Food, feed and building-material plants stack sacks, crates and whole layers of goods on pallets around the clock. The work is too heavy for people, and most plants have little floor to spare. They need a four-axis palletizing robot arm that lifts a full gripper from a conveyor, swings it round and sets it down level. Dealers build it into cells and service it, often far from the maker, so wearing parts must be reachable with ordinary tools and a hoist.

The maker is a heavy-machinery builder with its own foundry and machine shop. It expects to sell 400 a year. The foundry pours no plain wall over 60 mm thick, and fitters assemble by hand. This is a middle-priced machine in its class: cost matters, but a stopped line costs the user more.

The cell supplies the floor plate, control cabinet, gripper and fence. The surroundings are dusty and are hosed down.

| Need | Target or limit |
|---|---|
| Load on the tool face, gripper included | 450 kg |
| Reach, turning axis to tool axis | 3.18 m |
| Tool face height at 2.2 m radius | 0.3 to 2.0 m |
| Tool face | level in every pose |
| Turning range, whole arm / tool | ±180° / ±300° |
| Top speed, main axes / tool | 85°/s / 160°/s |
| Foot on the floor | within 1,300 x 900 mm |
| Swing behind the turning axis | at most 1.3 m |
| Height, parked | at most 2.8 m |
| Mass | at most 2,800 kg |
| Protection | IP67 |
| Supply | 400 V, 2.75 kW on average |
| Floor plate | eight M24 on an 800 mm circle, in pairs 15° apart about the diagonals |
| Tool face pattern | ISO 9409-1-200-11-M12 |
| Lines to the gripper | two 12 mm air hoses, one signal cable |

**Design reasoning**

**Where the weight goes**

The load is 450 x 9.81 = 4.4 kN, up to 3.18 m from the turning axis. That alone tilts the base with 14 kN m. A motor at the elbow would ride on the end of the lower arm. With its reducer it weighs about 115 kg, and at full lean it would add 115 x 9.81 x 1.275 = 1.4 kN m at the shoulder. So I put both arm drives on one shoulder line in the turning frame. One swings the lower arm. The other swings a crank, and a parallel rod carries that motion to the tail of the upper arm.

The arms are 1,280 and 1,350 mm. The shoulder stands 300 ahead of the turning axis and the tool axis 290 ahead of the wrist pivot. A parallelogram must not fold flat, so I keep crank and lower arm within 70° of square when the arms stretch and 65° when they fold. Stretched to the limit, the arms are 20° short of straight and span 2,590 mm, and 300 + 2,590 + 290 gives the 3,180 asked.

Crank and tail are 500 long. A longer crank would ease the rod, but the tail sets the rear swing. With the lower arm 42° back, the elbow is 557 behind the turning axis, and 557 + 500 + 75 for the tail's boss makes 1,132 mm.

**Keeping the gripper level**

A driven wrist would need another motor and reducer at the far end to hold 4.4 kN x 0.29 m = 1.3 kN m. Two levelling rods and a triangle at the elbow do it without another drive. Their pins must never line up with the arms. The lower arm points between 132° and 5° above the front, so I set the frame's pin at 158°, which leaves 26° and 27° at the ends. The upper arm runs from 20° up to 115° down, all of it with the lower arm 50° forward; a front pin at 40° leaves 20° and 25° at the ends. At the worst angle the upper rod's lever is 540 x sin 20° = 185 mm, and the payload puts 7 kN into it. A 50 x 6 tube sees 8 MPa from that, and would buckle only at about 230 kN.

**Holding the arm up**

Weight and payload ask an estimated 12.4 kN m of the lower arm's drive at full lean. A weight behind that arm would take the rear space I have just saved. A gas cylinder is compact but depends on its seals for its force. I choose two nested steel springs in a cylinder between elbow and frame. They pull 12.5 kN upright and, at 72 N/mm over 263 mm more, 31.5 kN at full lean. On a lever of 298 mm that relieves 9.4 kN m there; over the whole range about 5 kN m remains. The price is the outer wire's stress, about 830 MPa with the curvature counted. The order must therefore call for preset chrome-silicon spring steel.

The upper arm is balanced by an iron weight on the crank, which leaves about 5.3 kN m for that drive. The weight is 640 wide so that it stays short. Slots cored from below leave ribs of 54, an outer wall of 38 and end walls of 60, which the foundry can just pour.

**Drives**

Planetary reducers would need separate joint bearings. Bought cycloidal units bring their own and stand shock well. The shoulder units turn 241:1. A motor with 33 N m steady gives 33 x 241 x 0.85, about 6.7 kN m after a little friction, against the 5.0 and 5.3 needed; the reducer is rated 7. At 85°/s the motor runs at 3,414 rpm of its 3,600, for moments only. Peaks are held to the reducer's 17.5 kN m. Its twelve M16 screws, at 120 kN each on a mean radius of 112 mm with friction of 0.15, hold 24. The 70 N m brake holds 16.9 kN m through the gears against 12.4, so a broken spring doesn't drop the arm.

The turning axis has a hollow reducer, 224:1 with its centre gear, because the lines must pass through the middle. I estimate its tilting moment at 24 kN m against a rating of 35. The tool axis has 121:1 and 800 N m.

The crank runs between the lower arm's two legs on ball bearings that float 1.5 mm, so each reducer alone locates its link. Elbow and wrist have opposed taper bearings, clamped through a spacer ground to length.

**Iron, steel and what the foundry asks**

At 400 a year, patterns and drilling jigs pay, and welded boxes would need long jigging and stress relief. Base, frame, arms, crank, triangle and wrist housing are ductile iron, sand-cast with 1.5° of draft and hollow where cores can be held. The lower arm's walls are 12 mm and the upper arm's 10. The frame's deck, 63 beside the gear room, is over the foundry's 60 and must be cored or thinned. Journals are turned from 42CrMo4 and ground. The levelling tubes are sawn, and cross pins set their length in the cast eyes before welding. Motors, reducers, bearings and seals are bought.

**Fifteen lines through a turning base**

Four motors need three cables each, and the gripper three lines. Clamped straight through the base they would have too little free length for ±180°. I grip them at the mouth of the base's tunnel and let them rise in one loose spiral to the frame. The shortest has about 0.89 m free, so 180° makes 202° a metre, on lines rated for 360. A coil in the upper arm pays out slack for the wrist.

A fixed stop would cost about 10° at each end of the turn. The stop pin rocks 16° on its pivot and gives that back. Eleven polyurethane dampers end the other arm movements. Those between crank and lower arm strike a pad that stands 29 proud on the arm's back, and so are met at 66° of folding. On the plain wall they would be met at 71°, and the upper arm's tip could strike the frame at about 72°, before they had run their 4°. With the pad they are spent at 70°, where the tip still clears the frame by some 19 mm, even with the crank at the end of its own damper's stroke.

**Putting it together, and apart**

The base reducer goes under the frame, both go on the base, and the lines are laid while the base is open below. Crank and lower arm are lowered together between the frame's cheeks, and the shoulder reducers are pushed in from outside, so a dealer can draw one out the same way once the arm is propped. Upper arm, counterweight, wrist, triangle and rods follow, then the upper harness. Two M12 screws in the balancer's head hold its springs back, so it goes on and comes off without pull. Every gear bath has a filler and a drain.

**Against the brief**

- Load: arm drives, brakes and output screws hold on paper; the turning and tool drives still need their sums with the gripper's inertia. The castings are to be proof-loaded and fatigue-tested.
- Reach: met, 3,180 mm, with nothing in hand.
- Height at 2.2 m: met; the tool face reaches 2.24 m, and 0.3 m takes the arms to 45° and 58° of their 85° and 115°.
- Level tool: met by geometry; rod lengths to be checked in the welding jig.
- Turning ranges: met, ±180° and ±300°. The tool axis has no hard stop, so a control fault could wind up the gripper's hoses. A trailing stop must be added at the turning disc before release.
- Speeds: met on short-time motor rating, at 3,414 rpm or less of 3,600. Cycle time and motor heat are to be tested.
- Foot: met, 1,058 x 800 mm of 1,300 x 900. Rear swing: met, 1.13 m of 1.3. Parked height: met, 2,504 mm of 2,800.
- Mass: met. The links add up to about 2,460 kg of 2,800, and I specify that; the first machine must be weighed.
- IP67 and 2.75 kW average: to be tested.
- Supply, floor plate, tool pattern and gripper lines: met, with 400 V motors, eight M24 on 800 mm in 15° pairs, eleven M12 on 200 mm, two 12 mm hoses and a signal cable.
- Round-the-clock duty: harness and springs need a life test. A pick to 65° swings the springs from over 300 to about 650 MPa; their fatigue life, and the life of reducers and bearings, must first be worked out, and the springs enlarged if they fall short.
- Service with ordinary tools and a hoist: missed for the lines and the reducer in the base. Motors, shoulder reducers and the whole balancer come off that way. New balancer springs need a press, so dealers get the balancer as an exchange unit, with the two screws in its head holding the springs back. The lines can be changed, and that reducer's eighteen screws reached, only with the robot lifted off its floor plate, and nobody may work on them under a hanging robot. That takes a stand, which the model doesn't have. Its height, its spread and its bolts to base and floor must be worked out from the parked robot's centre of mass, and it must be proved against tipping before release.
- Cost: not costed; castings and bought units must be priced before release.

Two weak spots remain. The resolvers sit on the motors, so play in the reducers goes unseen; it must be measured at the tool. The wrist's horn passes the upper arm with about 8 mm between as-cast faces; their casting tolerances must be added up, and the horn moved out if they use up the gap.

design.py (build123d, millimetres) builds the pieces and their assembly, and ends with product, the parts list, where each made piece names the folder of its shop programs. Its other words: bodies: what moves as one, the first standing still; joins: how the copies of a body hold; joints: a tree, each at 0 in the pose drawn; loops: pins that close a linkage; couples: gears, screws, belts and cables; followers: pushed along until they touch; springs: their two ends; cables: drawn only; order: each copy with the way it comes from, and how far; show: about six seconds of the product at work; stands: false if it is held, hung or bolted down; mounted: what a wall, door or bench holds; pushed: stays until it is moved on; part_of: the larger machine; yearly: how many are made in a year; spec: the ratings, loads, sizes and flows of such a product; drives: what moves each axis; tools: tool points with their payload. Part 1 of 5:

FILE: design.py
"""Four-axis palletizing robot: 450 kg payload, 3.18 m reach."""
import math
from bisect import bisect
from collections import namedtuple
from functools import cache

from build123d import *


# What is machined on a casting. Each lies on a plane whose z points out of the metal.
Pad = namedtuple("Pad", "plane")  # the flat face in that plane, nearest its origin
Seat = namedtuple("Seat", "plane steps below sealed", defaults=[None, ()])  # bore steps (d, depth); below: the hole under the last, 0 if blind, None if it runs out; sealed: the steps that an O-ring enters
Spigot = namedtuple("Spigot", "plane d height shoulder groove", defaults=[None])  # stands on a faced shoulder; groove: (root d, from, to) for an O-ring
Holes = namedtuple("Holes", "plane points kind d depth through spot", defaults=[False, None])  # drill, tap, fine (tap) or ream; spot: (d, depth) of a counterbore
Turned = namedtuple("Turned", "start outside inside threads taps nose tail", defaults=[(), (), (), None, None])  # steps (d, up to z); threads (d, pitch, from, to); taps: Holes on the axis; nose, tail: (d, length) of a cone at the start, at the end


def polar(radius, angle):
    return radius * math.cos(math.radians(angle)), radius * math.sin(math.radians(angle))


def circle_of(count, radius, start=0):
    return [polar(radius, start + 360 * k / count) for k in range(count)]


def side(y, at=(0, 0), way=0):
    """A plane at y through the point (x, z), looking away from the middle or the given way."""
    way = way or math.copysign(1, y)
    return Plane((at[0], y, at[1]), x_dir=(-way, 0, 0), z_dir=(0, way, 0))


def level(z, at=(0, 0), way=1):
    """A level plane through the point (x, y), looking up or down."""
    return Plane((*at, z), x_dir=(1, 0, 0), z_dir=(0, 0, way))


def facing(at, angle):
    """A plane through the point (x, z) that looks so far above the front; its x is the robot's y."""
    ahead, rise = polar(1, angle)
    return Plane((at[0], 0, at[1]), x_dir=(0, 1, 0), z_dir=(ahead, 0, rise))


def swing(angle, at=(0, 0)):
    """The place of a link that has turned forward about its pivot at (x, z)."""
    return Pos(at[0], 0, at[1]) * Rot(0, angle, 0)


def radial(radius, angle, z):
    """A plane that looks away from an upright axis."""
    return Plane((*polar(radius, angle), z), z_dir=(*polar(1, angle), 0))


# ---- Axes and linkage; points are (x, z)
SHOULDER = (300, 814.5)
LOWER_ARM, UPPER_ARM, CRANK = 1280, 1350, 500
WRIST_AHEAD, WRIST_DROP = 290, 270
REAR_PIN = polar(450, 158)  # from shoulder and elbow
FRONT_PIN = polar(540, 40)  # from elbow and wrist pivot
BALANCER_PIN = (40, 295)  # from the shoulder
ELBOW = (SHOULDER[0], SHOULDER[1] + LOWER_ARM)
WRIST = (ELBOW[0] + UPPER_ARM, ELBOW[1])
FRAME_PIN = (SHOULDER[0] + REAR_PIN[0], SHOULDER[1] + REAR_PIN[1])
ANCHOR = (SHOULDER[0] + BALANCER_PIN[0], SHOULDER[1] + BALANCER_PIN[1])
BOTH = (-1, 1)  # near side, far side
CENTRE = [(0, 0)]

# ---- General
DRAFT = 1.5
LEAD_IN, SPOT_FACE = 1, 2
SEAL_LEAD = (3, 30)  # length and angle of the lead-in for an O-ring
PRESS, SNUG, SEAT = 0.08, 0.03, 0.02  # interference of a press fit, of a journal that its through rod draws home, and of a bearing's seats
FLOAT = 1.5  # end play of a bearing ring that slides in its seat
SLIP, WIDE_SLIP = 0.05, 0.2  # clearance of a pilot, and of one from 200 across
GLAND = 2.4  # depth of a groove, 4 wide, that squeezes a 3 mm O-ring by a fifth
Gasket = namedtuple("Gasket", "free fitted")
MOTOR_GASKET, BOX_GASKET, BOTTOM_GASKET = Gasket(1.5, 1.25), Gasket(6, 4), Gasket(3, 2)  # rubber; foam on cast faces; foam on a milled face
SPACER = (6.4, 10)  # lies in the foam at each screw, and sets its squeeze
PITCH = {3: 0.5, 4: 0.7, 5: 0.8, 6: 1, 8: 1.25, 10: 1.5, 12: 1.75, 16: 2, 20: 2.5, 24: 3}
FINE_PITCH = 1.5
CLEAR = {3: 3.4, 4: 4.5, 5: 5.5, 6: 6.6, 8: 9, 10: 11, 12: 13.5, 16: 17.5, 20: 22, 24: 26}
DOWEL, DOWEL_LENGTH, DOWEL_SHANK = 12, 30, 12.03  # the shank is r6, for an H7 hole
# Each dowel stands beside a pilot, so its free half is a diamond: it clocks the joint, and lets their distance stray by 0.15 either way
DIAMOND, DIAMOND_LAND, DIAMOND_WAIST = DOWEL - SLIP, 2, 8

# ---- Cycloidal reducers; z runs from the carrier's output face toward the motor
Reducer = namedtuple("Reducer", "body flange flange_z length carrier spigot bore pins pin_r pin_d throw cam module sun planet case_screws case_m bolts bolt_m dowel")
PILLARS = (60, 180, 300)
BASE_GEAR = Reducer(478, 540, (55, 83), 125, 410, 180, 124, 52, 217, 11, 2.5, 60, 2.5, 78, 48, circle_of(24, 255, 7.5), 12, [(150, a) for a in (-25, -15, -5, 5, 15, 25)], 16, polar(115, 180))
SHOULDER_GEAR = Reducer(345, 395, (90, 120), 125, 290, 140, 0, 60, 156, 8, 2, 50, 2, 18, 72, circle_of(24, 185, 7.5), 12, [(88, 0), (120, -13), (120, 0), (120, 13)], 16, polar(120, 90))
WRIST_GEAR = Reducer(196, 240, (42, 62), 85, 160, 63, 0, 40, 86, 5.5, 1.3, 28, 1.25, 18, 54, circle_of(16, 109, 11.25), 8, [(50, a) for a in (-23, 0, 23)], 10, polar(69, 0))
SPIGOT, GEAR_NECK, LIP_PRELOAD = 5, 150, 0.12
# Each shoulder output has 12 M16 at 120 kN on hardened washers, which hold 24 kN m by friction; an O-ring in a recess under each washer seals the shank
BOLT_WASHER, BOLT_RING, BOLT_GLAND = (17, 26, 3), (16, 2), (19.2, 2.7)
DRAIN_R, DRAIN_ANGLE, DRAIN_BORE, DRAIN_GALLERY = 112, 140, 10, 25  # axis 1 drains through its standing carrier and the base; the gallery opens on the oil side of the output seal, 4 from its lip
DRAIN_AT, DRAIN_RING = polar(DRAIN_R, DRAIN_ANGLE), 14
TAPER_PLUG = (20, 10)  # DIN 906

# ---- Servo motors and pinions
Motor = namedtuple("Motor", "square corner length flange cover grip pilot pcd screw shaft nose shank stator front_bearing rear_bearing")
MAIN_MOTOR = Motor(184, 36, 238, 17, 30, 18, 130, 215, 12, 40, 35, 22, 164, (80, 18), (30, 62, 16))
WRIST_MOTOR = Motor(130, 26, 155, 13, 12, 6, 95, 145, 8, 30, 22, 16, 110, (55, 13), (20, 42, 12))
Pinion = namedtuple("Pinion", "module teeth width neck motor screw")
BASE_PINION = Pinion(3, 20, 29, 31, MAIN_MOTOR, 8)
SHOULDER_PINION = Pinion(2, 18, 25, 24, MAIN_MOTOR, 8)
WRIST_PINION = Pinion(1.25, 18, 17, 15, WRIST_MOTOR, 6)
CENTRE_GEAR_TEETH = 136
SHANK, KEY_LENGTH, BACKLASH = 36, 28, 0.06  # backlash in modules

# ---- Base. Outlines are corners (x, y, radius), or circles (x, y, radius) that a line is drawn round, hollow where the radius is negative
BASE_TOP, BOX_TOP, LID_Z, FOOT_TOP = 217, 204, 190, 85
BASE_PLAN = [(-731, -362, 30), (-150, -400, 400), (225, -400, 110), (409, -205, 110), (409, 205, 110), (225, 400, 110), (-150, 400, 400), (-731, 362, 30)]
BOX_FRONT = (-425, -350)  # top and foot of its slope
BOX_REAR = (-731, -649)  # top and foot of its overhang
BASE_NECK = [(0, 70), (370, 70), (370, 83), (222, 135, 25), (216, 165, 12), (189, 183, 15), (186, BASE_TOP), (0, BASE_TOP)]
BASE_CHAMBER = [(0, -10), (196, -10), (192, 135, 20), (168, 165, 10), (167, 184, 3), (0, 184)]
BASE_POCKET = [(216, -10), (560, -10), (560, 63), (365, 63), (220, 112, 12)]  # pockets under the foot
BASE_RIB = 22
BOX_ROOM, BOX_HALF = [(-620, 14, 10), (-368, 14, 10), (-368, 72, 10), (-442, 176, 10), (-442, BOX_TOP + 1), (-620, BOX_TOP + 1)], 322
TUNNEL, TUNNEL_CORNER = (150, 14, 68), 12  # width, floor, roof at its mouths; between them the roof follows the cone of the foot
PLATE_X, PLATE_Z, PLATE, PLATE_WINDOW = -636, 97, (560, 140), (500, 96)  # connector plate
LID, LID_X, SHEET = (220, 680), -530, 3  # it lies sunk in the top of the box, out of the counterweight's way
LID_SLOT = (-650, 0, 16, 2 * BOX_HALF)  # between the lid and the rear bridge: x, y, length, width
BOTTOM_PLATE, BOTTOM_RECESS = 424, 9
FLOOR_BOLTS = [polar(400, 45 + 90 * k + turn) for k in range(4) for turn in (-7.5, 7.5)]
GUIDE_HOLES = [(x * 182, y * 348) for y in BOTH for x in BOTH]
LID_SCREWS = [(x * 100, y) for x in BOTH for y in (-300, -100, 100, 300)]
PLATE_SCREWS = [(x, y * 60) for x in (-265, -90, 90, 265) for y in BOTH]
BOTTOM_SCREWS = circle_of(6, 205, 30)
STOP_PIN_AT, STOP_PIVOT, STOP_ROCK = (0, 338), 48, 16
STOP_PIN = [(0, 0, 24), (0, 70, 36), (0, 315, 16)]  # it holds the drive's 52 kN; in a crash it bends at 90 kN, with 300 kN on a pivot that bears 500, and is then replaced
STOP_SOCKET = (170, 84, 112)  # length, width, top
GUIDE_BORE = 44
EARTH_HOLE, BOX_HOLES = (-15, 58), [((-605, 72), 368), ((-517, 140), 372)]  # place, y
FOOT_NOTCHES, FOOT_NOTCH = [(-285, 393), (90, 402)], (90, 40, 14)  # x, y; length, width, height
NECK_R = 188
POINTER, POINTER_T, POINTER_BEND = (46, 24, 182), 2, 3  # the zero mark of axis 1: foot, width, height
POINTER_R, POINTER_ANGLE, POINTER_Z, POINTER_SCREWS = 292, 210, 118, [(20, 0), (36, 0)]
ZERO_MARK = (4, 3)  # a drilled dot: diameter, depth
STOP_PIN_T, STOP_DOWEL = 40, (20, 90)

# ---- Frame
SKIRT_Z, SKIRT_R, RIB_R, RIB_W, RIB_HOLE_Z = 300, 285, 297, 40, 335
DECK = (392, 455)
DECK_PLAN = [(-316, -120, 300), (-262, -300, 200), (-185, -375, 30), (185, -375, 30), (225, -290, 60), (305, -130, 250), (305, 130, 250), (225, 290, 60), (185, 375, 30), (-185, 375, 30), (-262, 300, 200), (-316, 120, 300)]
DECK_SIDE, DECK_HOLES = 375, [(-98, 420), (98, 420)]
APRON = (150, 445, 424)  # the floor between the cheeks: from x, to x, top
STOP_LUG = (76, 372, 312)  # width, reach, underside
CHEEK = (225, 330)
NEAR_CHEEK = [(-62, 425, 29), (415, 441, 45), (*SHOULDER, 273), (*FRAME_PIN, 72), (-142, 655, -150), (-37, 499, -45)]
FAR_CHEEK = [(100, 425, 29), (415, 441, 45), (*SHOULDER, 273), (56, 440, 29)]
ANCHOR_LUG = [(262, 1045, 30), (410, 1038, 25), (*ANCHOR, 50), (268, 1112, 22)]
EYE_ROOM, ROD_FLAT = 68, (240, 59)  # the far rim is cut back for the balancer: round its eye, and to a flat (from the shoulder, angle) under its rod
HORN_OPENING = [(-62, 915, 12), (28, 790, 12), (50, 925, 150), (125, 1030, 10), (-42, 1022, 12)]
CHEEK_POCKET = [(70, 480, 15), (215, 480, 15), (245, 436, 15), (385, 436, 15), (428, 590, 12), (300, 545, 200), (180, 590, 150), (115, 645, 15), (70, 645, 15)]
CHEEK_WINDOW = (272, 515, 84, 54)  # x, z, length, height
CHEEK_BOSS = (32, 622)
FLANGE_Y, REAR_PIN_Y, ANCHOR_Y = 335, 355, 270
BASE_MOTOR_ANGLE, BASE_MOTOR_Z = 125, 460
BASE_MOTOR_AT = polar(BASE_PINION.module * (BASE_PINION.teeth + CENTRE_GEAR_TEETH) / 2, BASE_MOTOR_ANGLE)
GEAR_ROOM = [(0, 290), (230, 290), (229, 352, 4), (262, 358, 12), (262, 425, 12), (0, 425)]
TUBE_BORE = 122
ANCHOR_LUG_T = 55
CHEEK_EARS, EAR_R = [polar(245, 270 + way * 42) for way in BOTH], 22  # from the shoulder
ZERO_BORES = (CHEEK_EARS[0], (-242, -45))  # at 0 degrees a 12 pin passes through the near cheek into the lower arm, and through the far cheek into the crank
CHEEK_WALL, CHEEK_RING, CHEEK_FLOOR = 18, 230, 445  # the cheeks are hollow outside the ring and above the floor
RIM_HOLE, RIM_BOSS = (12, 280), (276, 30)  # angle above the front, y; from the shoulder, radius
OIL_FILLER, OIL_LEVEL = (-165, -90), radial(315.5, 180, 412)  # the oil stands 10 above the centre gear

# ---- Motor flange
FLANGE_D, FLANGE_T, FLANGE_BOSS, FLANGE_PILOT = 464, 25, (256, 45), (400, 12)
PINION_HOLE = 76
FLANGE_SCREWS = circle_of(16, 215, 11.25)
FLANGE_SCALLOP = (30, 12)  # width, metal left under the screw
OIL_PLUGS = [polar(176, a) for a in (90, 150, 270)]

# ---- Lower arm; rows are (along, from, to, half width, corner radius)
LOWER_ROWS = [(-10, -60, 209, 137, 34), (110, -52, 219, 137, 34), (215, -42, 220, 137, 36), (360, -41, 215, 136, 38), (550, -44, 201, 133, 38), (745, -51, 180, 133, 38),
              (940, -56, 152, 138, 36), (1085, -63, 123, 160, 30), (1180, -74, 99, 171, 24), (1285, -81, 81, 172, 18)]
LOWER_WALL = 12
HUB_R, HUB_Y, OUTPUT_Y, LEG_Y = 215, 165, 170, 84
ARCH = [(-LEG_Y, 0), (LEG_Y, 0), (LEG_Y, 10), (54, 76, 100), (0, 110, 25), (-54, 76, 100), (-LEG_Y, 10)]  # between its legs, seen from the front
HUB_GAP = [(300, -300, 0), (300, 10, 0), (186, 10, 0), (186, 88, 0), (142, 88, 20), (85, 165, 120), (12, 169, 0), (-10, 186, 0), (-10, 250, 10), (-300, 250, 0), (-300, -300, 0)]
LEG_RECESS = [(68, 80), (192, 80), (190, 132, 14), (70, 132, 6)]
FORK_R, FORK_Y, FORK_GAP, FORK_DEPTH = 86, 178, 118, 165
BACK_HOLES, BACK_HOLE = [(-46, 628), (-55, 922)], (80, 100)  # hand holes in its back: x, z; width, height
BACK_PADS = [(-45, 500), (-52, 745)]  # a harness block is screwed on from outside at each
FORK_RELIEF, RELIEF_CORNER = [(17, 1170), (200, 1170), (200, 1014), (130, 1024, 40)], 20  # for the upper arm's keel
RELIEF_WALL = [(32, 1115), (170, 1115), (170, 937)]  # 22 thick behind the relief, it closes the box from the front wall to the floor of the fork
FORK_EXIT, FORK_EXIT_AT = (110, 90), facing((55, 1080), 65)  # the opening for the harness: width, length
COLLAR, COLLAR_SCREWS = (132, 16), circle_of(10, 56)  # of the balancer's journal: 450 kN of clamp hold 11 kN m, the balancer asks 4

# ---- Crank and counterweight
CRANK_SIDE = [(0, 0, 148), (-232, 122, -100), (-340, 222, -200), (-CRANK, 0, 66), -900]
CRANK_Y, CRANK_WEB, CRANK_HUB, CRANK_CORE = 78, 66, 152, 130
CRANK_WALL, CRANK_HOLLOW = 17, (-36, 37)
CRANK_CHANNEL = [(-CRANK, -10), (112, -10), (112, 200), (-CRANK, 200)]  # open above, where the parallel rod dips in
PRONG_Y, PRONG_GAP, PIN_HEAD = 88, 42, (78, 5)
SHELF_AT, SHELF_TILT = (-655, -15), 15  # the seat of the counterweight
SHELF = [(-67, -50, 8), (125, -50, 30), (180, -4, 8), (-67, -4, 3)]
SHELF_PAD = (0, 114, 160)  # middle, length, width
TONGUE = [(-110, 4, 8), (60, 4, 8), (67, 52, 60), (80, 92, 8), (-110, 84, 8)]
ROD_SWING, ROD_ROOM = 14, 58  # the parallel rod's least angle to crank and tail, with the dampers squeezed, and half the room it needs
CRANK_PAD, CRANK_PAD_Y, PIN_LOCK = (-408, -22), 70, polar(47, -22)
WEIGHT_MIDDLE = [(-1000, 190), (-1015, 0), (-992, -194), (-832, -266), (-738, -40), (-693, 92)]
WEIGHT_END = [(-932, 72), (-940, -20), (-922, -220), (-838, -251), (-776, -110), (-750, -36)]
WEIGHT_Y, WEIGHT_CORNER = (125, 320), 24
WEIGHT_WALL, WEIGHT_SLOT, WEIGHT_SLOTS = 38, 28, range(-246, 247, 82)  # cored from below, as the foundry pours no wall over 60
WEIGHT_BOLTS = [(x, y * 65) for x in (-35, 40) for y in BOTH]

# ---- Parallel rod
ROD_EYE_R, ROD_EYE_Y, ROD_SHANK = 72, 35, (96, 30)
ROD_FLUTE = (50, 13)  # width, depth

# ---- Upper arm
UPPER_ROWS = [(-520, 2, 62, 82, 14), (-420, 4, 118, 85, 18), (-310, 5, 176, 92, 24), (-215, 5, 285, 99, 28), (-150, 6, 337, 103, 30), (-60, 8, 355, 105, 30), (50, 26, 346, 105, 30),
              (160, 54, 331, 104, 30), (380, 70, 298, 99, 30), (600, 45, 260, 93, 30), (880, 0, 203, 85, 28), (1170, -45, 128, 79, 26), (1355, -66, 68, 76, 20)]
UPPER_WALL = 10
KEEL = [(0, 0, 85), -330, (235, 88, 26), (-150, 62, 54), -60]
TAIL_BAND = [(-445, 8, 96, 85, 9), (-295, 9, 144, 96, 9), (-140, 10, 117, 107, 9)]  # the keel runs on as a raised band to the tail
KEEL_Y, KEEL_GAP = 112, 48
TAIL_R, TIP_R, TIP_Y, TIP_CORE = 75, 72, 80, 64
BACK_WINDOW = (-240, 255, 130, 100)  # x, z, length, width
ARM_WINDOWS = [(535, 160, 240, 68, -9), (105, 218, 230, 68, -4)]  # x, z, length, height, slope
ARM_HOLES = [((360, 180), 103), ((1135, 46), 83)]  # pads with two holes: place, y; the far ones carry a harness block and the harness guide
ARM_HOLE_R, ARM_HOLE_LEAN = 19, 9
ARM_BOSSES = [((1245, 25), 30, way * 81) for way in BOTH]  # place, radius, y
TAPPED_BOSSES = [((1203, 54), 14, 82), ((1196, 12), 14, 82), ((722, 156), 20, 93), ((714, 108), 20, 93), ((-110, 88), 17, 111), ((-305, 112), 17, 99)]  # on the far side, M10 for the user's equipment
CABLE_EXIT = (1265, 150, 70)  # x, length, width
EXIT_NOSE = [(1300, -85), (1362, -85), (1362, -74), (1341, -70, 9), (1341, -52, 8), (1357, -47), (1300, -30)]  # its front edge is round, where the harness winds onto the tip

# ---- Triangle
TRIANGLE = [(0, 0, 85), -560, (*FRONT_PIN, 54), 4500, (*REAR_PIN, 56), -480]
TRIANGLE_Y = (218, 300, 330)  # inner face, outer face, hub
TRIANGLE_HUB_Y = 200
TRIANGLE_WINDOW = (-5, 206, 96, 48, 10)
TRIANGLE_FIELD, FIELD_RISE = [(-178, 256, 12), (-122, 70, 12), (0, 20, 12), (122, 124, 12), (92, 316, 12)], 3
TRIANGLE_PANELS = [[(-345, 208, 14), (-335, 135, 20), (-180, 92, 18), (-205, 248, 18)], [(140, 322, 18), (168, 180, 18), (270, 275, 150), (345, 308, 14), (335, 356, 14)]]
TRIANGLE_POCKETS = [[(-352, 222, 12), (-345, 128, 12), (-205, 76, 150), (-112, 18, 12), (-82, 90, 12), (-112, 290, 12)], [(-92, 294, 12), (-62, 104, 12), (40, 112, 12), (72, 326, 12)],
                    [(92, 328, 12), (60, 104, 12), (96, 62, 12), (225, 212, 300), (345, 296, 12), (338, 370, 12)]]

# ---- Wrist housing
HORN = [(0, 0, 62), (165, -135, 28), (335, -135, 28), (*FRONT_PIN, 58), (105, 150, -112)]
STRAP = [(0, 0, 62), (165, -135, 28), (320, -135, 28)]
HORN_PANEL = [(178, -128, 16), (332, -128, 16), (405, 200, 22), (358, 215, 22), (178, -55, 40)]
HORN_Y, HORN_PARTING = (89, 146, 150), 103  # inner face, outer face, bosses; where the core between horn and strap ends
HORN_LEAN = (120, 1.5, 1000)  # the horn's inner face leans out to its tip, clear of the upper arm that widens beside it at the end of axis 3: from z, angle, blend radius
WRIST_RING = (128, -182, -112)  # radius, underside, top
WRIST_MOTOR_Z = -104
WRIST_CLAMP = Plane((170, -142.2, -158.2), x_dir=(1, 0, 0), z_dir=(0, -1, -1))  # on the horn's lower edge
BRACKET = [(190, -140, 10), (320, -140, 10), (400, -22, 15), (462, -22, 4), (462, 195, 4), (352, 195, 4), (352, 70, 20), (190, -88, 10)]  # tool connections, on the far strap
BRACKET_T, BRACKET_SCREWS = 5, [(215, -100), (290, -122)]
UNION = 22  # thread of a bulkhead union for 12 hose
BRACKET_PORTS, PORT_HOLES = [(420, 8), (420, 55), (410, 155)], (UNION + 0.3, UNION + 0.3, 20.3)
HORN_RECESS = [(170, -90, 16), (340, -90, 16), (420, 255, 22), (360, 270, 22), (170, -10, 40)]
WRIST_PINION_HOLE = 56
WRIST_OIL_Z, WRIST_MARK_Z = -135, -157  # the filler overflows when the planet gears are covered

# ---- Levelling rods and their bearings
EYE_R, EYE_W, EYE_GAP = 62.5, 60, 4
EYE_REACH, EYE_SLEEVE, EYE_SOCKET, EYE_PIN = 235, 68, 80, 195
LINK_TUBE = (50, 6)
LOWER_ROD_Y, UPPER_ROD_Y, BALANCER_Y = (y + EYE_GAP + EYE_W / 2 for y in (REAR_PIN_Y, HORN_Y[2], ANCHOR_Y))
Bearing = namedtuple("Bearing", "bore outside width")
B22210, B22212 = Bearing(50, 90, 23), Bearing(60, 110, 28)
B30214, B32014, B30210 = Bearing(70, 125, 26.25), Bearing(70, 110, 25), Bearing(50, 90, 21.75)
B61856, B6218 = Bearing(280, 350, 33), Bearing(90, 160, 30)
PIN_SHANK, PIN_SEAT, PIN_FLOOR, PIN_THREAD, GREASE_RING = (50, 32), 33, 22, 25, 0.3
PIN_BOSS = PIN_SEAT + PIN_FLOOR

# ---- End stops. Each damper is met a little past the controller's range, and has taken the energy of full load and speed before any metal meets
# Axis 3 and the folds: 1.85 kJ, with 100 kN on each of two dampers in 3 to 4 degrees, or 110 kN on the tall one in 7.5. Axis 2 forward: 2.35 kJ, with 150 kN on each wide one in 5.5
BUFFER, WIDE_BUFFER, TALL_BUFFER, BUFFER_STUD = (75, 40), (100, 40), (80, 80), (12, 18)  # diameter, height
ARM_STOPS, CRANK_STOPS, FOLD_STOP = (-44, 86), (-21, 121), 71  # axis 2; axis 3; axis 3 against axis 2, stretched (folding ends FOLD_PAD sooner)
FRONT_POST, POST_WALL, POST_Y = [(375, 412), (436, 412), (510, 535, 20), (510, 565), (402, 565), (402, 585, 4), (375, 585, 4)], 30, 38  # on the frame, one on each side
POST_GUSSET = ([(152, 560), (230, 560), (230, 632)], 377, 490)  # seen from the front; from x, to x
ARM_REST, ARM_REST_Y = facing((460, FRONT_POST[3][1]), 90), (-88, 88)
HEEL_REST, HEEL_REST_Y = facing((FRONT_POST[0][0], 555), 180), (-184, -107)
HEEL = [(35, -185, 5), (35, -288, 8), (-15, -288, 14), (-45, -185, 5)]  # on the lower arm's near leg, as it lies at its stop
WING, WING_REST_Y, LUG_Y = (-260, -35, 76, 90), (102, 178), 211  # on the crank's far side: x, z, length, height; heel and wing end at LUG_Y
WING_FLARE, WING_RIB, CRANK_FLOOR = 7, (WING[0], -48, 60, 80), (-180, 7, 244, 24, ROD_SWING)  # rib and floor close the crank to a box from the wing to the hub
WING_ROOT, WING_POST_Y = [(-318, -62, 12), (-200, -84, 100), (-85, -118, 12), (-85, 100, 12), (-165, 20, 80), (-318, 20, 12)], 100  # the crank's far wall is thicker round the wing; y where the post under its dampers begins
WING_TOP, WING_UNDER = (facing((WING[0], WING[1] + way * WING[3] / 2), 90 * way) for way in (1, -1))
LEDGE, LEDGE_Y, LEDGE_REST_Y = [(-220, 90), (-300, 90), (-298, 122, 20), (-235, 178, 30), (-150, 215, 10), (-140, 180, 8)], (141, 258), (181,)  # on the far cheek, as the crank sees it at its forward stop
LEDGE_STAY = [(-228, 100), (-228, -10, 10), (-272, -10, 10), (-297, 100)]  # ties it back to the rim, beside the damper
ARM_BACK, CRANK_REST_Y = facing((-39.5, 335), 180), (-73, 73)
FOLD_PAD = 5  # degrees by which a pad on the lower arm's back ends the folding sooner, before the upper arm's tip can meet the frame
ARM_PAD = Plane(swing(-FOLD_PAD) * ARM_BACK.location)
TAIL_UNDER, TAIL_REST_Y = facing((-260, 6), -90), (-54, 54)
FRONT_WALL = (32, 260)  # where the lower arm strikes: thickness, up to z
STOP_RIB = (100, 22, 30, 62)  # inside each wall that a fold damper bears on: length and thickness of a pad, width and depth of the rib that ties it to both sides


def meeting(face, place, buffer):
    """The plane that looks at a face across a damper, when the face's link stands in that place."""
    return Plane(place * face.location * Pos(0, 0, buffer[1]) * Rot(180, 0, 0))


WING_REST, LEDGE_REST = meeting(WING_UNDER, swing(CRANK_STOPS[0], SHOULDER), BUFFER), meeting(WING_TOP, swing(CRANK_STOPS[1], SHOULDER), TALL_BUFFER)
CRANK_REST, TAIL_REST = meeting(ARM_BACK, swing(-FOLD_STOP), BUFFER), meeting(TAIL_UNDER, swing(-FOLD_STOP, (0, LOWER_ARM)), BUFFER)
ARM_FRONT = meeting(ARM_REST, swing(ARM_STOPS[1], SHOULDER).inverse(), WIDE_BUFFER)

# ---- Balancer, along its own z from the upper eye downward
BARREL, BARREL_WALL, BARREL_Z = 212, 8, (135, 915)
BALANCER = math.dist(ELBOW, ANCHOR)
BALANCER_LEAN = math.degrees(math.atan2(BALANCER_PIN[0], LOWER_ARM - BALANCER_PIN[1]))
BARREL_BORE, PISTON_ROD, EYE_NECK = BARREL - 2 * BARREL_WALL, 60, 100
SPRING_Z, COVER_END = (178, 875), 903
BARREL_LEAD = (3, 20)  # length and angle of the lead-ins for the cover's O-ring, at the mouth and behind the circlip's groove, with their edges polished round (ISO 3601-2)
Spring = namedtuple("Spring", "outside wire coils free")
# 72 N/mm in all: 12.5 kN as drawn, 31.5 kN at full stroke, where they are 62 above solid (EN 13906 asks 56 and 61).
# Their shear runs from over 300 to about 650 MPa in a pick to 65 degrees, and to 830 at full stroke
OUTER_SPRING, INNER_SPRING = Spring(192, 24, 13.5, 853), Spring(134, 16, 21, 918)
# The greased springs lie 5 apart. The barrel keeps the outer within 2, and this sleeve with the bosses of piston and cover the inner within 1; what they leave free of it is too short to buckle
SPRING_GUIDE, GUIDE_WALL, GUIDE_Z = 100, 19.5, (205, 510)
GUIDE_PIN, GUIDE_PIN_Z = (20, 90), 295  # through sleeve and rod
ROD_Z, ROD_LEAD = (190, BALANCER - EYE_NECK), (55, 7)  # a 20 degree lead-in at each end for bush and wiper: small diameter, length
JACK_HOLES, HEAD_TOP = circle_of(2, 82, 55), BARREL_Z[0] - 17  # plugged M12 in the head: two M12 x 70 in them bear on the piston and take the springs' load off the eyes

# ---- Turned pieces; z of a journal or cap is the distance from the robot's middle plane
EDGE = 0.8
# An M16 through each link pin draws its collar onto the casting with 120 kN: the collar would lift at 1.6 kN m, and the balancer asks 1.1
LINK_PIN = Turned(-PIN_SHANK[1], [(PIN_SHANK[0] + PRESS, 0), (60, 22.5), (50 + SEAT, 47), (47.5, 50), (50, 62.5)], [(CLEAR[16], 36), (26, 62.5)], threads=[(50, 1.5, 50, 62.5)])  # KM10 thread
SUPPORT_WASHER = Turned(45.5, [(62, 50.5)], [(50.2, 50.5)])
EYE_COVER = Turned(45.5, [(90 - SEAT + PRESS, 64), (100, 68), (44, 72)], [(80, 64), (0, 72)], taps=[Holes(level(72), CENTRE, "tap", 12, 8, True)])
JOURNAL_NOSE = [(70 + SEAT, 100.25 + GREASE_RING), (85, 115)]  # the bearing's seat and the seal's track
ELBOW_JOURNAL = Turned(76, [*JOURNAL_NOSE, (90 + SNUG, 172), (82, 176), (85, 196), (80, 214), (70 + SEAT, 310), (67, 314), (70, 332)], [(22, 245), (50, 332)],
                       threads=[(85, 2, 176, 196), (70, 2, 314, 332)])  # KM17 and KM14 threads
BALANCER_JOURNAL = Turned(ELBOW_JOURNAL.start, [*JOURNAL_NOSE, (90 + SNUG, FORK_Y), (COLLAR[0], FORK_Y + COLLAR[1]), (80, 214), (70 + SEAT, ANCHOR_Y - 22), (67, ANCHOR_Y - 18), (70, ANCHOR_Y),
                                                *((d, ANCHOR_Y + z) for d, z in LINK_PIN.outside[1:])],
                          threads=[*((d, pitch, ANCHOR_Y + a, ANCHOR_Y + b) for d, pitch, a, b in LINK_PIN.threads), (70, 2, ANCHOR_Y - 18, ANCHOR_Y)],
                          taps=[Holes(level(ELBOW_JOURNAL.start, way=-1), CENTRE, "tap", 20, 36)])  # KM10 and KM14 threads
WRIST_JOURNAL = Turned(50, [(50 + SEAT, 69.75 + GREASE_RING), (62, 85), (65 + SNUG, 144), (57, 148), (60, 166), (53.9, 171), (54 - 2 * GLAND, 175), (53.9, 179), (48, 184), (53.9, 187)], [(17.5, 128), (40, 187)],
                       threads=[(60, 2, 148, 166)])  # KM12 thread
# The through rod clamps both journals on a spacer, which is ground to the measured bearings for 0.03 of preload
ELBOW_SPACER, WRIST_SPACER = (Turned(-half, [(outside, half)], [(bore, half)]) for half, outside, bore in ((ELBOW_JOURNAL.start, 60, 20.5), (WRIST_JOURNAL.start, 46, 16.5)))
WRIST_CAP = Turned(151, [(114, 192)], [(96, 167), (54, 187), (0, 192)])
# Two dog-point screws from below lock each cap in the journal's outer groove; their holes vent it as it goes on
CAP_SCREW, CAP_DOG, CAP_SCREW_R = 16, (4, 3), 40.3  # length; diameter and length of its point; radius of its top
CAP_LOCKS = [radial(CAP_SCREW_R, angle, 181.5) for angle in (225, 315)]
ELBOW_CAP = Turned(179, [(140, 220), (104, ANCHOR_Y - 18)], [(COLLAR[0] + 2, 206), (88, 214), (70.2, ANCHOR_Y - 18)])
TRIANGLE_CAP = Turned(318, [(110 - SEAT + PRESS, TRIANGLE_Y[2]), (140, 340)], [(100, 335), (0, 340)])
ROD_PIN = Turned(-PRONG_Y, [(PIN_HEAD[0], PIN_HEAD[1] - PRONG_Y), (70 + PRESS, -14), (60 + SEAT, 14), (60 - SLIP, 60)], [(44, -83), (0, 60)],
                 taps=[Holes(level(-83, way=-1), CENTRE, "tap", 20, 30), Holes(level(60), CENTRE, "tap", 12, 26)])  # the M20 takes a puller
PIN_SLEEVE = Turned(14, [(70 - 2 * SLIP, PRONG_Y - PIN_HEAD[1] + 0.4), (PIN_HEAD[0], PRONG_Y)], [(60, 62), (13.5, 75), (44, PRONG_Y)])  # it clamps the bearing, not the fork
RETAINING_RING = Turned(14, [(110 - SEAT + PRESS, ROD_EYE_Y)], [(100, ROD_EYE_Y)])
CRANK_SLEEVE = Turned(73, [(280 - WIDE_SLIP, 125), (280 + SEAT, 160), (294, OUTPUT_Y)], [(SHOULDER_GEAR.spigot, OUTPUT_Y)])
CRANK_JOURNAL = Turned(46, [(90 + SEAT / 2, 76 + FLOAT), (100 + PRESS, 154), (120, 164)], [(64, 164)])  # j6: the ring doesn't creep, and shifts along under 2 kN
CABLE_TUBE = Turned(202, [(TUBE_BORE - 2, 424), (TUBE_BORE - WIDE_SLIP, 432), (TUBE_BORE - 2 * GLAND, 436), (TUBE_BORE + PRESS, BASE_MOTOR_Z), (132, 468)], [(108, 468)], nose=(114.5, 10))  # DIN 3760 lead-in
LOCATING_SLEEVE = Turned(0, [(GUIDE_BORE + PRESS, 40)], [(CLEAR[24], 40)])
BALANCER_TUBE = Turned(BARREL_Z[0], [(BARREL, BARREL_Z[1])], [(BARREL_BORE, SPRING_Z[1]), (200, COVER_END), (205, COVER_END + 4.2), (200, BARREL_Z[1])])  # DIN 472 groove
GUIDE_COVER = Turned(812, [(SPRING_GUIDE, SPRING_Z[1]), (199.7, 883), (200 - 2 * GLAND, 887), (200 - WIDE_SLIP, COVER_END)], [(62, 816), (65, 866), (74, COVER_END)])
PISTON = Turned(153, [(193, 157), (191, 172.2), (194, SPRING_Z[0]), (SPRING_GUIDE, GUIDE_Z[0])], [(33, 174), (22, ROD_Z[0]), (PISTON_ROD + 0.1, GUIDE_Z[0])])
ROD_BLANK = Turned(ROD_Z[0], [(PISTON_ROD, ROD_Z[1])], nose=ROD_LEAD, tail=ROD_LEAD)
TURNING_DISC = Turned(0, [(250, 20), (226, 38), (236, 52)], [(125, 8), (34, 20), (WRIST_GEAR.spigot, 26), (164, 32), (200, 52)])  # ISO 9409-1-200-11-M12
DISC_T, TOOL_CIRCLE = 26, 200

# ---- Connector plate and boards, as seen from behind the robot
POWER_SOCKET, POWER_CUTOUT, POWER_SCREWS = (-165, 12), (108, 36), [(x * 65, y * 16) for x in BOTH for y in BOTH]  # size 24B housing
SIGNAL_SOCKET, TOOL_SOCKET, AIR_PORTS = (-62, 20), (-62, -22), [(-205, -30), (-165, -30)]
BUTTONS = [(-15 + 32 * (k % 2), 18 - 36 * (k // 2)) for k in range(4)]
BOARD_T, STANDOFF, BOARD_INSET = 1.6, 12, 5
MEASUREMENT_BOARD, MEASUREMENT_AT = (110, 80), (188, 0)
RESOLVER_PLUGS, SIGNAL_PLUG, BATTERY_PLUG = [(-33 + 22 * k, 28) for k in range(4)], (-30, -30), (35, -30)
BRAKE_BOARD, BRAKE_AT = (84, 80), (84, 0)
BRAKE_PLUGS, BRAKE_SUPPLY_PLUG, BUTTON_PLUG = [(-21 + 14 * k, 28) for k in range(4)], (-12, -30), (20, -30)
BATTERY, BATTERY_AT = (56, 70, 20), (-520, -220)
EARTH_AT, TIE_AT, TIE_FOOT = (-560, 250), (-462, -56), 5.5  # on the floor of the box

# ---- Harness. Each line keeps a lane (across, along) in the bundle
MOTOR_LINES, TOOL_LINES = (14, 8, 4), (12, 12, 9)  # power, resolver, brake; air, air, signals
MOTOR_LANES = [((30, -14), (17, -16), (24, -24)), ((-30, 0), (-30, 14), (-30, -11)), ((30, 2), (42, 7), (29, 15)), ((0, 0), (0, -13), (-10, -7))]
TOOL_LANES = ((-14, 8), (14, 8), (0, 14))
ARM_LINES = [*zip(MOTOR_LINES, MOTOR_LANES[3]), *zip(TOOL_LINES, TOOL_LANES)]
LEAD_LINES = [*zip(MOTOR_LINES, ((0, 0), (-14, 0), (13, 0)))]  # to a shoulder motor
BASE_LINES = [*(line for lanes in MOTOR_LANES for line in zip(MOTOR_LINES, lanes)), *zip(TOOL_LINES, TOOL_LANES)]
# A grommet in the tunnel's mouth is the base's last grip. From it a free spiral rises round axis 1 into the cable tube, and winds and unwinds as the frame turns
TUNNEL_GRIP, TUNNEL_GROMMET, TUNNEL_DROP = facing((-177, sum(TUNNEL[1:]) / 2), 0).location, (36, 4), 4  # its place; its plug and flange; the bundle under its middle
SPIRAL = [(86, -90, 46), (115, -45, 47), (143, 0, 48), (146, 45, 50), (120, 90, 62), (78, 135, 110), (27, 180, 184), (0, 225, 280)]  # radius, angle, z
SPIRAL_STEPS = 24
TUBE_MOUTH = 3  # radius of the cable tube's lower mouth, on which the greased lines slide
LEAD_BEND = 54  # radius of the motors' lines as they leave the cable tube
CLAMP = (46, 20, 34)  # its rubber insert, band width, height of its middle
BLOCK, BLOCK_WALL, BLOCK_SCREWS = (24, 56, 58), 18, [(0, way * ARM_HOLE_R) for way in BOTH]  # length, width, height
# The wrist's slack lies coiled in the upper arm and slides out through an open guide: the coil holds 220, and axis 3 draws up to 190
GUIDE, GUIDE_EYE = (24, 64, 76), (52, 44)  # length, width, height; its eye's bore and height
COIL = (500, 42, 256, 15)  # from x, radius, pitch, points at eighths of a turn
# On the frame, a bent post holds a block over the cable tube, and the bight under the shoulder sinks into a trough, clear of the deck and the heel
STAND_LEG, STAND_FOOT, STAND_ARM, STAND_T, STAND_BEND = (66, 118), 46, (67, 32), 4, 4  # the post's leg from y, to y; its foot; height and width of its arm
STAND_PLACE, STAND_SCREWS = Pos(-CLAMP[2], 0, DECK[1]) * Rot(0, 0, 180), [(31, 78), (31, 106)]
TROUGH, TROUGH_WALL = (290, 70, 100), 5  # length, width, height
LIMITER_FLANGE = (15, 1)  # a flanged steel spacer in each of its holes takes the screw's load
TROUGH_PLACE, TROUGH_SCREWS = Pos(140, 0, DECK[1]), [(x, way * 22) for x in (15, 135) for way in BOTH]
LEAD_CLAMPS = [Pos(195, way * 105, DECK[1]) * Rot(0, 0, way * 30) for way in BOTH]
CHEEK_GROMMETS, GROMMET_DROP = [side(way * CHEEK[0], CHEEK_WINDOW[:2], -way).location for way in BOTH], 13  # they hold the shoulder motors' lines low, 18 under the heel


# ==== Sketch and feature helpers
FOOT = (Align.CENTER, Align.CENTER, Align.MIN)


def outline(corners):
    """A face through corners (x, y) or (x, y, radius)."""
    points, runs = [Vector(c[0], c[1]) for c in corners], []
    for k, corner in enumerate(corners):
        here, radius = points[k], corner[2] if len(corner) > 2 else 0
        back, on = (points[k - 1] - here).normalized(), (points[(k + 1) % len(points)] - here).normalized()
        half = math.acos(max(-1, min(1, back.dot(on)))) / 2
        leg = radius / math.tan(half)
        runs.append([here + back * leg, here + (back + on).normalized() * (radius / math.sin(half) - radius), here + on * leg] if radius else [here])
    return closed(runs)


def round_circles(circles):
    """A face drawn anticlockwise round circles (x, y, radius). A radius alone is an arc that touches its two neighbours; a negative one is a hollow."""
    circles, normals, runs = list(circles), [], []
    for k, radius in enumerate(circles):
        if not isinstance(radius, tuple):
            a, b = circles[k - 1], circles[(k + 1) % len(circles)]
            apart, to_a, to_b = math.dist(a[:2], b[:2]), abs(a[2] - radius), abs(b[2] - radius)
            turn = math.atan2(b[1] - a[1], b[0] - a[0]) + math.copysign(math.acos((to_a ** 2 + apart ** 2 - to_b ** 2) / (2 * to_a * apart)), radius)
            circles[k] = (a[0] + to_a * math.cos(turn), a[1] + to_a * math.sin(turn), radius)
    for a, b in zip(circles, circles[1:] + circles[:1]):
        normals.append(math.degrees(math.atan2(b[1] - a[1], b[0] - a[0]) - math.acos(round((a[2] - b[2]) / math.dist(a[:2], b[:2]), 12))))
    for k, (x, y, radius) in enumerate(circles):
        turn = (normals[k] - normals[k - 1]) % math.copysign(360, radius)
        runs.append([Vector(x, y) + Vector(polar(radius, normals[k - 1] + turn * share)) for share in (0, 0.5, 1)])
    return closed(runs)


def closed(runs):
    """A face, looking up, from arcs (three points) and sharp corners (one) joined by lines."""
    edges = []
    for run, following in zip(runs, runs[1:] + runs[:1]):
        if len(run) == 3:
            edges.append(Edge.make_three_point_arc(*run))
        if (run[-1] - following[0]).length > 1e-6:
            edges.append(Edge.make_line(run[-1], following[0]))
    face = Face(Wire(edges))
    return face if face.normal_at().Z > 0 else closed([run[::-1] for run in runs[::-1]])

def oblong(x, y, length, height, slope=0, radius=None):
    radius = radius or height / 2
    return Pos(x, y) * Rot(0, 0, slope) * outline([(a * length / 2, b * height / 2, radius) for a, b in ((-1, -1), (1, -1), (1, 1), (-1, 1))])


def disc(at, radius):
    return Pos(*at) * Face(Wire.make_circle(radius))


def inset(face, wall):
    """What is left of a face inside a wall."""
    inner = Face(face.outer_wire().offset_2d(-wall))
    return inner if inner.normal_at().Z > 0 else -inner


def drafted(face, z0, z1, edge=0, draft=DRAFT):
    """The face drawn from z0 to z1 with draft, its far edge rounded."""
    solid = Solid.extrude_taper(face, (0, 0, abs(z1 - z0)), draft) if draft else Solid.extrude(face, (0, 0, abs(z1 - z0)))
    if edge:
        solid = solid.fillet(edge, solid.faces().sort_by(Axis.Z)[-1].edges())
    return Pos(0, 0, z0) * (solid if z1 > z0 else solid.mirror(Plane.XY))


def web(face, y0, y1, edge=0, draft=DRAFT):
    """The same for a side view (x, z), drawn from y0 to y1."""
    return Plane.XZ * drafted(face, -y0, -y1, edge, draft)


def slab(face, half, edge=0, draft=DRAFT):
    """A side view drawn to both sides of the parting at y = 0."""
    return web(face, 0, -half, edge, draft).fuse(web(face, 0, half, edge, draft)).clean()


def spun(profile, plane=Plane.XY):
    """A profile of corners (radius, z) revolved about the plane's z."""
    return plane * Solid.revolve(Plane.XZ * outline(profile), 360, Axis.Z)


def drum(at, radius, half, edge):
    """A round boss along y, drafted from the middle."""
    end = radius - half * math.tan(math.radians(DRAFT))
    return spun([(0, -half), (end, -half, edge), (radius, 0), (end, half, edge), (0, half)], Plane((at[0], 0, at[1]), x_dir=(0, 0, -1), z_dir=(0, 1, 0)))


def limb(rows, upright=False, wall=0, span=None, count=25):
    """A smooth cast limb along x or z through rows (along, from, to, half width, corner radius); with a wall, the room inside it."""
    stations = [row[0] for row in rows]
    rates = [[(v - u) / (b[0] - a[0]) for u, v in zip(a, b)] for a, b in zip(rows, rows[1:])]
    slopes = [rates[0], *([2 * p * q / (p + q) if p * q > 0 else 0 for p, q in zip(a, b)] for a, b in zip(rates, rates[1:])), rates[-1]]
    (start, end), sections = span or (stations[0], stations[-1]), []
    for i in range(count):
        along = start + (end - start) * i / (count - 1)
        k = min(bisect(stations, along), len(rows) - 1) - 1
        step = stations[k + 1] - stations[k]
        t = (along - stations[k]) / step
        _, low, high, half, corner = [(1 + 2 * t) * (1 - t) ** 2 * a + t * (1 - t) ** 2 * step * p + t * t * (3 - 2 * t) * b + t * t * (t - 1) * step * q
                                      for a, b, p, q in zip(rows[k], rows[k + 1], slopes[k], slopes[k + 1])]
        steep = [math.hypot(1, p + (q - p) * t) for p, q in zip(slopes[k], slopes[k + 1])]
        low, high, half, corner = low + wall * steep[1], high - wall * steep[2], half - wall, corner - wall / 2
        lean = half * math.tan(math.radians(DRAFT))
        face = outline([(low, 0), (low + lean * steep[1], -half, corner), (high - lean * steep[2], -half, corner), (high, 0), (high - lean * steep[2], half, corner), (low + lean * steep[1], half, corner)])
        sections.append((Plane.XY.offset(along) if upright else Plane((along, 0, 0), x_dir=(0, 0, 1), z_dir=(1, 0, 0))) * face.outer_wire())
    return Solid.make_loft(sections)


def seat_profile(seat):
    """The half section of a stepped bore with its lead-in."""
    profile, top = [(0, 1)], 0
    for k, (d, depth) in enumerate(seat.steps):
        length, angle = SEAL_LEAD if k in seat.sealed else (0 if k else LEAD_IN, 45)
        over = 0 if k else 1
        if length:
            profile.append((d / 2 + (length + over) * math.tan(math.radians(angle)), over - top))
        profile += [(d / 2, -top - length), (d / 2, -depth)]
        top = depth
    return profile + [(0, -top)]


def drilling(holes):
    """The drill's diameter, and the depth that it reaches at full size."""
    pitch = FINE_PITCH if holes.kind == "fine" else PITCH.get(holes.d)
    if holes.kind in ("tap", "fine"):
        return holes.d - pitch, holes.depth + 3 * pitch
    return (holes.d - 0.3, holes.depth) if holes.kind == "ream" else (holes.d, holes.depth)


def hole_profile(holes):
    """The half section of a hole; threads are plain, at their major diameter."""
    drill, deep = drilling(holes)
    mouth = [(holes.spot[0] / 2, 2), (holes.spot[0] / 2, -holes.spot[1]), (holes.d / 2, -holes.spot[1])] if holes.spot else [(holes.d / 2, 2)]
    if holes.through:
        return [(0, 2), *mouth, (holes.d / 2, -holes.depth), (0, -holes.depth)]
    run_on = [(drill / 2, -holes.depth), (drill / 2, -deep)] if deep > holes.depth else []
    return [(0, 2), *mouth, (holes.d / 2, -holes.depth), *run_on, (0, -deep - drill / 2 * math.tan(math.radians(31 if holes.kind in ("ream", "drill") else 20)))]


def machine(cuts):
    """Bores the seats, cuts the spigots and drills the holes in the part that is being built."""
    for cut in cuts:
        if isinstance(cut, Seat):
            add(spun(seat_profile(cut), cut.plane), mode=Mode.SUBTRACT)
        elif isinstance(cut, Spigot):
            radius, rim = cut.d / 2, cut.shoulder / 2 + 1
            groove = [(radius, cut.groove[1]), (cut.groove[0] / 2, cut.groove[1]), (cut.groove[0] / 2, cut.groove[2]), (radius, cut.groove[2])] if cut.groove else []
            add(spun([(rim, 0), (radius, 0), *groove, (radius, cut.height - LEAD_IN), (radius - LEAD_IN - 1, cut.height + 1), (rim, cut.height + 1)], cut.plane), mode=Mode.SUBTRACT)
    holes = [cut.plane * Pos(*point) * spun(hole_profile(cut)) for cut in cuts if isinstance(cut, Holes) for point in cut.points]
    if holes:
        add(holes, mode=Mode.SUBTRACT)


def output_bolts(gear):
    return [polar(radius, pillar + turn) for pillar in PILLARS for radius, turn in gear.bolts]


def motor_screws(motor):
    return circle_of(4, motor.pcd / 2, 45)


def octagon(motor, radius=6):
    half, flat = motor.square / 2, motor.square / 2 - motor.corner
    return [(x, y, radius) for x, y in ((half, -flat), (half, flat), (flat, half), (-flat, half), (-half, flat), (-half, -flat), (-flat, -half), (flat, -half))]


def is_groove(steps, k, way):
    """Whether step k lies between two higher neighbours; way is 1 outside and -1 inside."""
    return 0 < k < len(steps) - 1 and all(steps[j][0] and way * (steps[j][0] - steps[k][0]) > 0 for j in (k - 1, k + 1))


def contour(start, steps, way, nose=None, tail=None):
    """The corners (radius, z) of a stepped outside (way 1) or bore (way -1), with its edges chamfered."""
    corners, low = [], start
    for k, (d, high) in enumerate(steps):
        for j, z, inward in ((k - 1, low, 1), (k + 1, high, -1)):
            drop = way * (d - steps[j][0]) / 2 if 0 <= j < len(steps) else EDGE
            edge = 0 if not d or drop <= 0 or is_groove(steps, j, way) else drop if drop < 2 * EDGE else EDGE
            corners += [(d / 2 - way * edge, z), (d / 2, z + inward * EDGE)][::inward] if edge else [(d / 2, z)]
        low = high
    if nose:
        corners[:2] = [(nose[0] / 2, start), (steps[0][0] / 2, start + nose[1])]
    if tail:
        corners[-2:] = [(steps[-1][0] / 2, low - tail[1]), (tail[0] / 2, low)]
    return [c for k, c in enumerate(corners) if not k or math.dist(c, corners[k - 1]) > 1e-6]


def turned(piece, cuts=()):
    """A turned piece: its half section revolved, then its holes."""
    bore = contour(piece.start, piece.inside or [(0, piece.outside[-1][1])], -1)
    with BuildPart() as part:
        with BuildSketch(Plane.XZ):
            Polygon(*contour(piece.start, piece.outside, 1, piece.nose, piece.tail), *bore[::-1], align=None)
        revolve(axis=Axis.Z)
        machine([*piece.taps, *cuts])
    return part.part


def gear_outline(module, teeth, backlash, first=0):
    """Involute teeth of 20 degrees, the first one at that angle."""
    pitch = module * teeth / 2
    base, root, tip = pitch * math.cos(math.radians(20)), pitch - 1.25 * module, pitch + module

    def half_tooth(radius):
        roll = [math.acos(min(1, base / r)) for r in (pitch, radius)]
        return math.degrees((math.pi * module / 2 - backlash) / 2 / pitch + math.tan(roll[0]) - roll[0] - math.tan(roll[1]) + roll[1])

    low = max(base, root)
    flank, runs = (low, (low + tip) / 2, tip), []
    for k in range(teeth):
        for way in BOTH:
            angle = first + 360 * k / teeth
            foot = [[Vector(*polar(root, angle + way * half_tooth(root)))]] if root < base else []
            runs += (foot + [[Vector(*polar(r, angle + way * half_tooth(r))) for r in flank[::-way]]])[::-way]
    return closed(runs)


# ==== Castings: each has an outer body, the rooms that cores leave in it, and what is machined
def pin_seat(plane, boss=0):
    """A faced boss, bored for a link pin and tapped in its floor for the pin's screw; through, if the boss's length is given."""
    return [Pad(plane), Seat(plane, [(PIN_SHANK[0], PIN_SEAT)], 0), Holes(plane.offset(-PIN_SEAT), CENTRE, "tap", 16, boss - PIN_SEAT + 1 if boss else PIN_THREAD, bool(boss))]


def buffer_holes(plane, places):
    """Tapped for the dampers' studs."""
    return Holes(plane, [(y, 0) for y in places], "tap", BUFFER_STUD[0], BUFFER_STUD[1] + 3)


def buffer_seat(plane, y0, y1, depth, buffer=BUFFER):
    """The metal under a row of dampers."""
    return plane * drafted(oblong((y0 + y1) / 2, 0, y1 - y0, buffer[0] + 3, radius=buffer[0] / 2), 0, -depth, 6, 0)


def stop_rib(plane):
    """A pad and a cross rib behind a wall that dampers bear on."""
    pad, thick, width, deep = STOP_RIB
    half = [(pad / 2 + thick, 0, 0), (pad / 2, -thick, 10), (width / 2 + 2, -thick, 12), (width / 2, -deep, 8)]
    return plane.location * Rot(0, 0, 90) * slab(outline([*half, *((-x, z, r) for x, z, r in half[::-1])]), FORK_Y, draft=0)


def motor_seat(plane, motor, steps, below=None):
    return [Pad(plane), Seat(plane, [(motor.pilot, 6), *steps], below), Holes(plane, motor_screws(motor), "tap", motor.screw, 1.75 * motor.screw)]


def eye_seat():
    """The bore of a rod eye: cover and bearing from one side, the seal from the other."""
    return [Pad(side(-EYE_W / 2)), Seat(side(-EYE_W / 2), [(B22210.outside - SEAT, (EYE_W + B22210.width) / 2), (80, EYE_W)]), Pad(side(EYE_W / 2))]


def rod_slot(pin, way, reach):
    """The side view of the room in which the parallel rod swings about a pin, upward (1) or downward (-1)."""
    sag, rise = ROD_ROOM / math.cos(math.radians(ROD_SWING)), math.tan(math.radians(ROD_SWING))
    return outline([(pin + x, way * z) for x, z in ((0, -sag), (reach[1], reach[1] * rise - sag), (reach[1], 260), (-reach[0], 260), (-reach[0], reach[0] * rise - sag))])


PLATE_FACE = Plane((PLATE_X, 0, PLATE_Z), x_dir=(0, -1, 0), z_dir=(-1, 0, 0))
STOP_FACE, STOP_SUNK = side(399, (STOP_PIN_AT[0], STOP_PIVOT)), 14
BASE_DECK = BASE_CHAMBER[-1][1]
DRAIN_FACE, POINTER_PLACE = radial(NECK_R, DRAIN_ANGLE, (BASE_DECK + BASE_TOP) / 2), Rot(0, 0, POINTER_ANGLE) * Pos(POINTER_R, 0, POINTER_Z)
BATTERY_SCREWS = [(0, way * (BATTERY[1] / 2 + 8)) for way in BOTH]
BASE_CUTS = [
    Pad(level(0, (380, 0), -1)), Seat(level(0, way=-1), [(BOTTOM_PLATE + 2, BOTTOM_RECESS)], 2 * BASE_CHAMBER[2][0]),
    Holes(level(BOTTOM_RECESS, way=-1), BOTTOM_SCREWS, "tap", 6, 14),
    Holes(level(BASE_DECK, way=-1), output_bolts(BASE_GEAR), "drill", CLEAR[16], BASE_TOP - BASE_DECK, True, (25, SPOT_FACE)),
    Pad(level(BASE_TOP)), Seat(level(BASE_TOP), [(BASE_GEAR.spigot, BASE_TOP - BASE_DECK)]), Holes(level(BASE_TOP), [BASE_GEAR.dowel], "ream", DOWEL, 16),
    Holes(level(BASE_TOP), [DRAIN_AT], "drill", DRAIN_BORE, (BASE_TOP - BASE_DECK) / 2, spot=(DRAIN_RING + 6, GLAND)),
    Holes(level(FOOT_TOP), FLOOR_BOLTS, "drill", CLEAR[24], FOOT_TOP, True, (48, SPOT_FACE)),
    *(Seat(level(z, at, way), [(GUIDE_BORE, FOOT_TOP / 2)]) for z, way in ((0, -1), (FOOT_TOP, 1)) for at in GUIDE_HOLES),
    Holes(level(LID_Z, (LID_X, 0)), LID_SCREWS, "tap", 6, 11)]
BASE_JIG = [
    Holes(PLATE_FACE, PLATE_SCREWS, "tap", 6, 10.5), Holes(level(BOX_ROOM[0][1], BATTERY_AT), BATTERY_SCREWS, "tap", 4, 8),
    Holes(level(BOX_ROOM[0][1]), [EARTH_AT], "tap", 5, 8.5), Holes(level(BOX_ROOM[0][1]), [TIE_AT], "tap", 6, 8),
    Holes(STOP_FACE, CENTRE, "fine", 24, 16.5), Holes(STOP_FACE, CENTRE, "ream", STOP_DOWEL[0], STOP_DOWEL[1] + STOP_SUNK),
    Holes(side(-399, EARTH_HOLE), CENTRE, "tap", 10, 18), *(Holes(side(-y, at), CENTRE, "tap", 8, 14) for at, y in BOX_HOLES),
    Holes(DRAIN_FACE, CENTRE, "fine", TAPER_PLUG[0], TAPER_PLUG[1] + 4), Holes(DRAIN_FACE, CENTRE, "drill", DRAIN_BORE + 2, NECK_R - DRAIN_R + 7), Holes(Plane(POINTER_PLACE), POINTER_SCREWS, "tap", 6, 13)]


def base_body():
    with BuildPart() as base:
        add(drafted(outline(BASE_PLAN), 0, BOX_TOP + 20))
        step = [(-800, BOX_TOP), (BOX_FRONT[0], BOX_TOP, 14), (BOX_FRONT[1], FOOT_TOP, 25), (500, FOOT_TOP), (500, 300), (-800, 300)]
        add(web(outline(step), -450, 450, draft=0), mode=Mode.SUBTRACT)
        tops = [face for face in base.faces() if face.normal_at().Z > 0.3]
        fillet([edge for edge in base.edges() if sum(edge in face.edges() for face in tops) == 1], 12)
        add(spun(BASE_NECK))
        add(drafted(oblong(*STOP_PIN_AT, *STOP_SOCKET[:2], radius=16), FOOT_TOP - 10, STOP_SOCKET[2], 6))
        add(POINTER_PLACE * drafted(oblong(POINTER[0] / 2 - 4, 0, POINTER[0] + 16, POINTER[1] + 8, radius=8), FOOT_TOP - POINTER_Z, 0, 2))
    return base.part
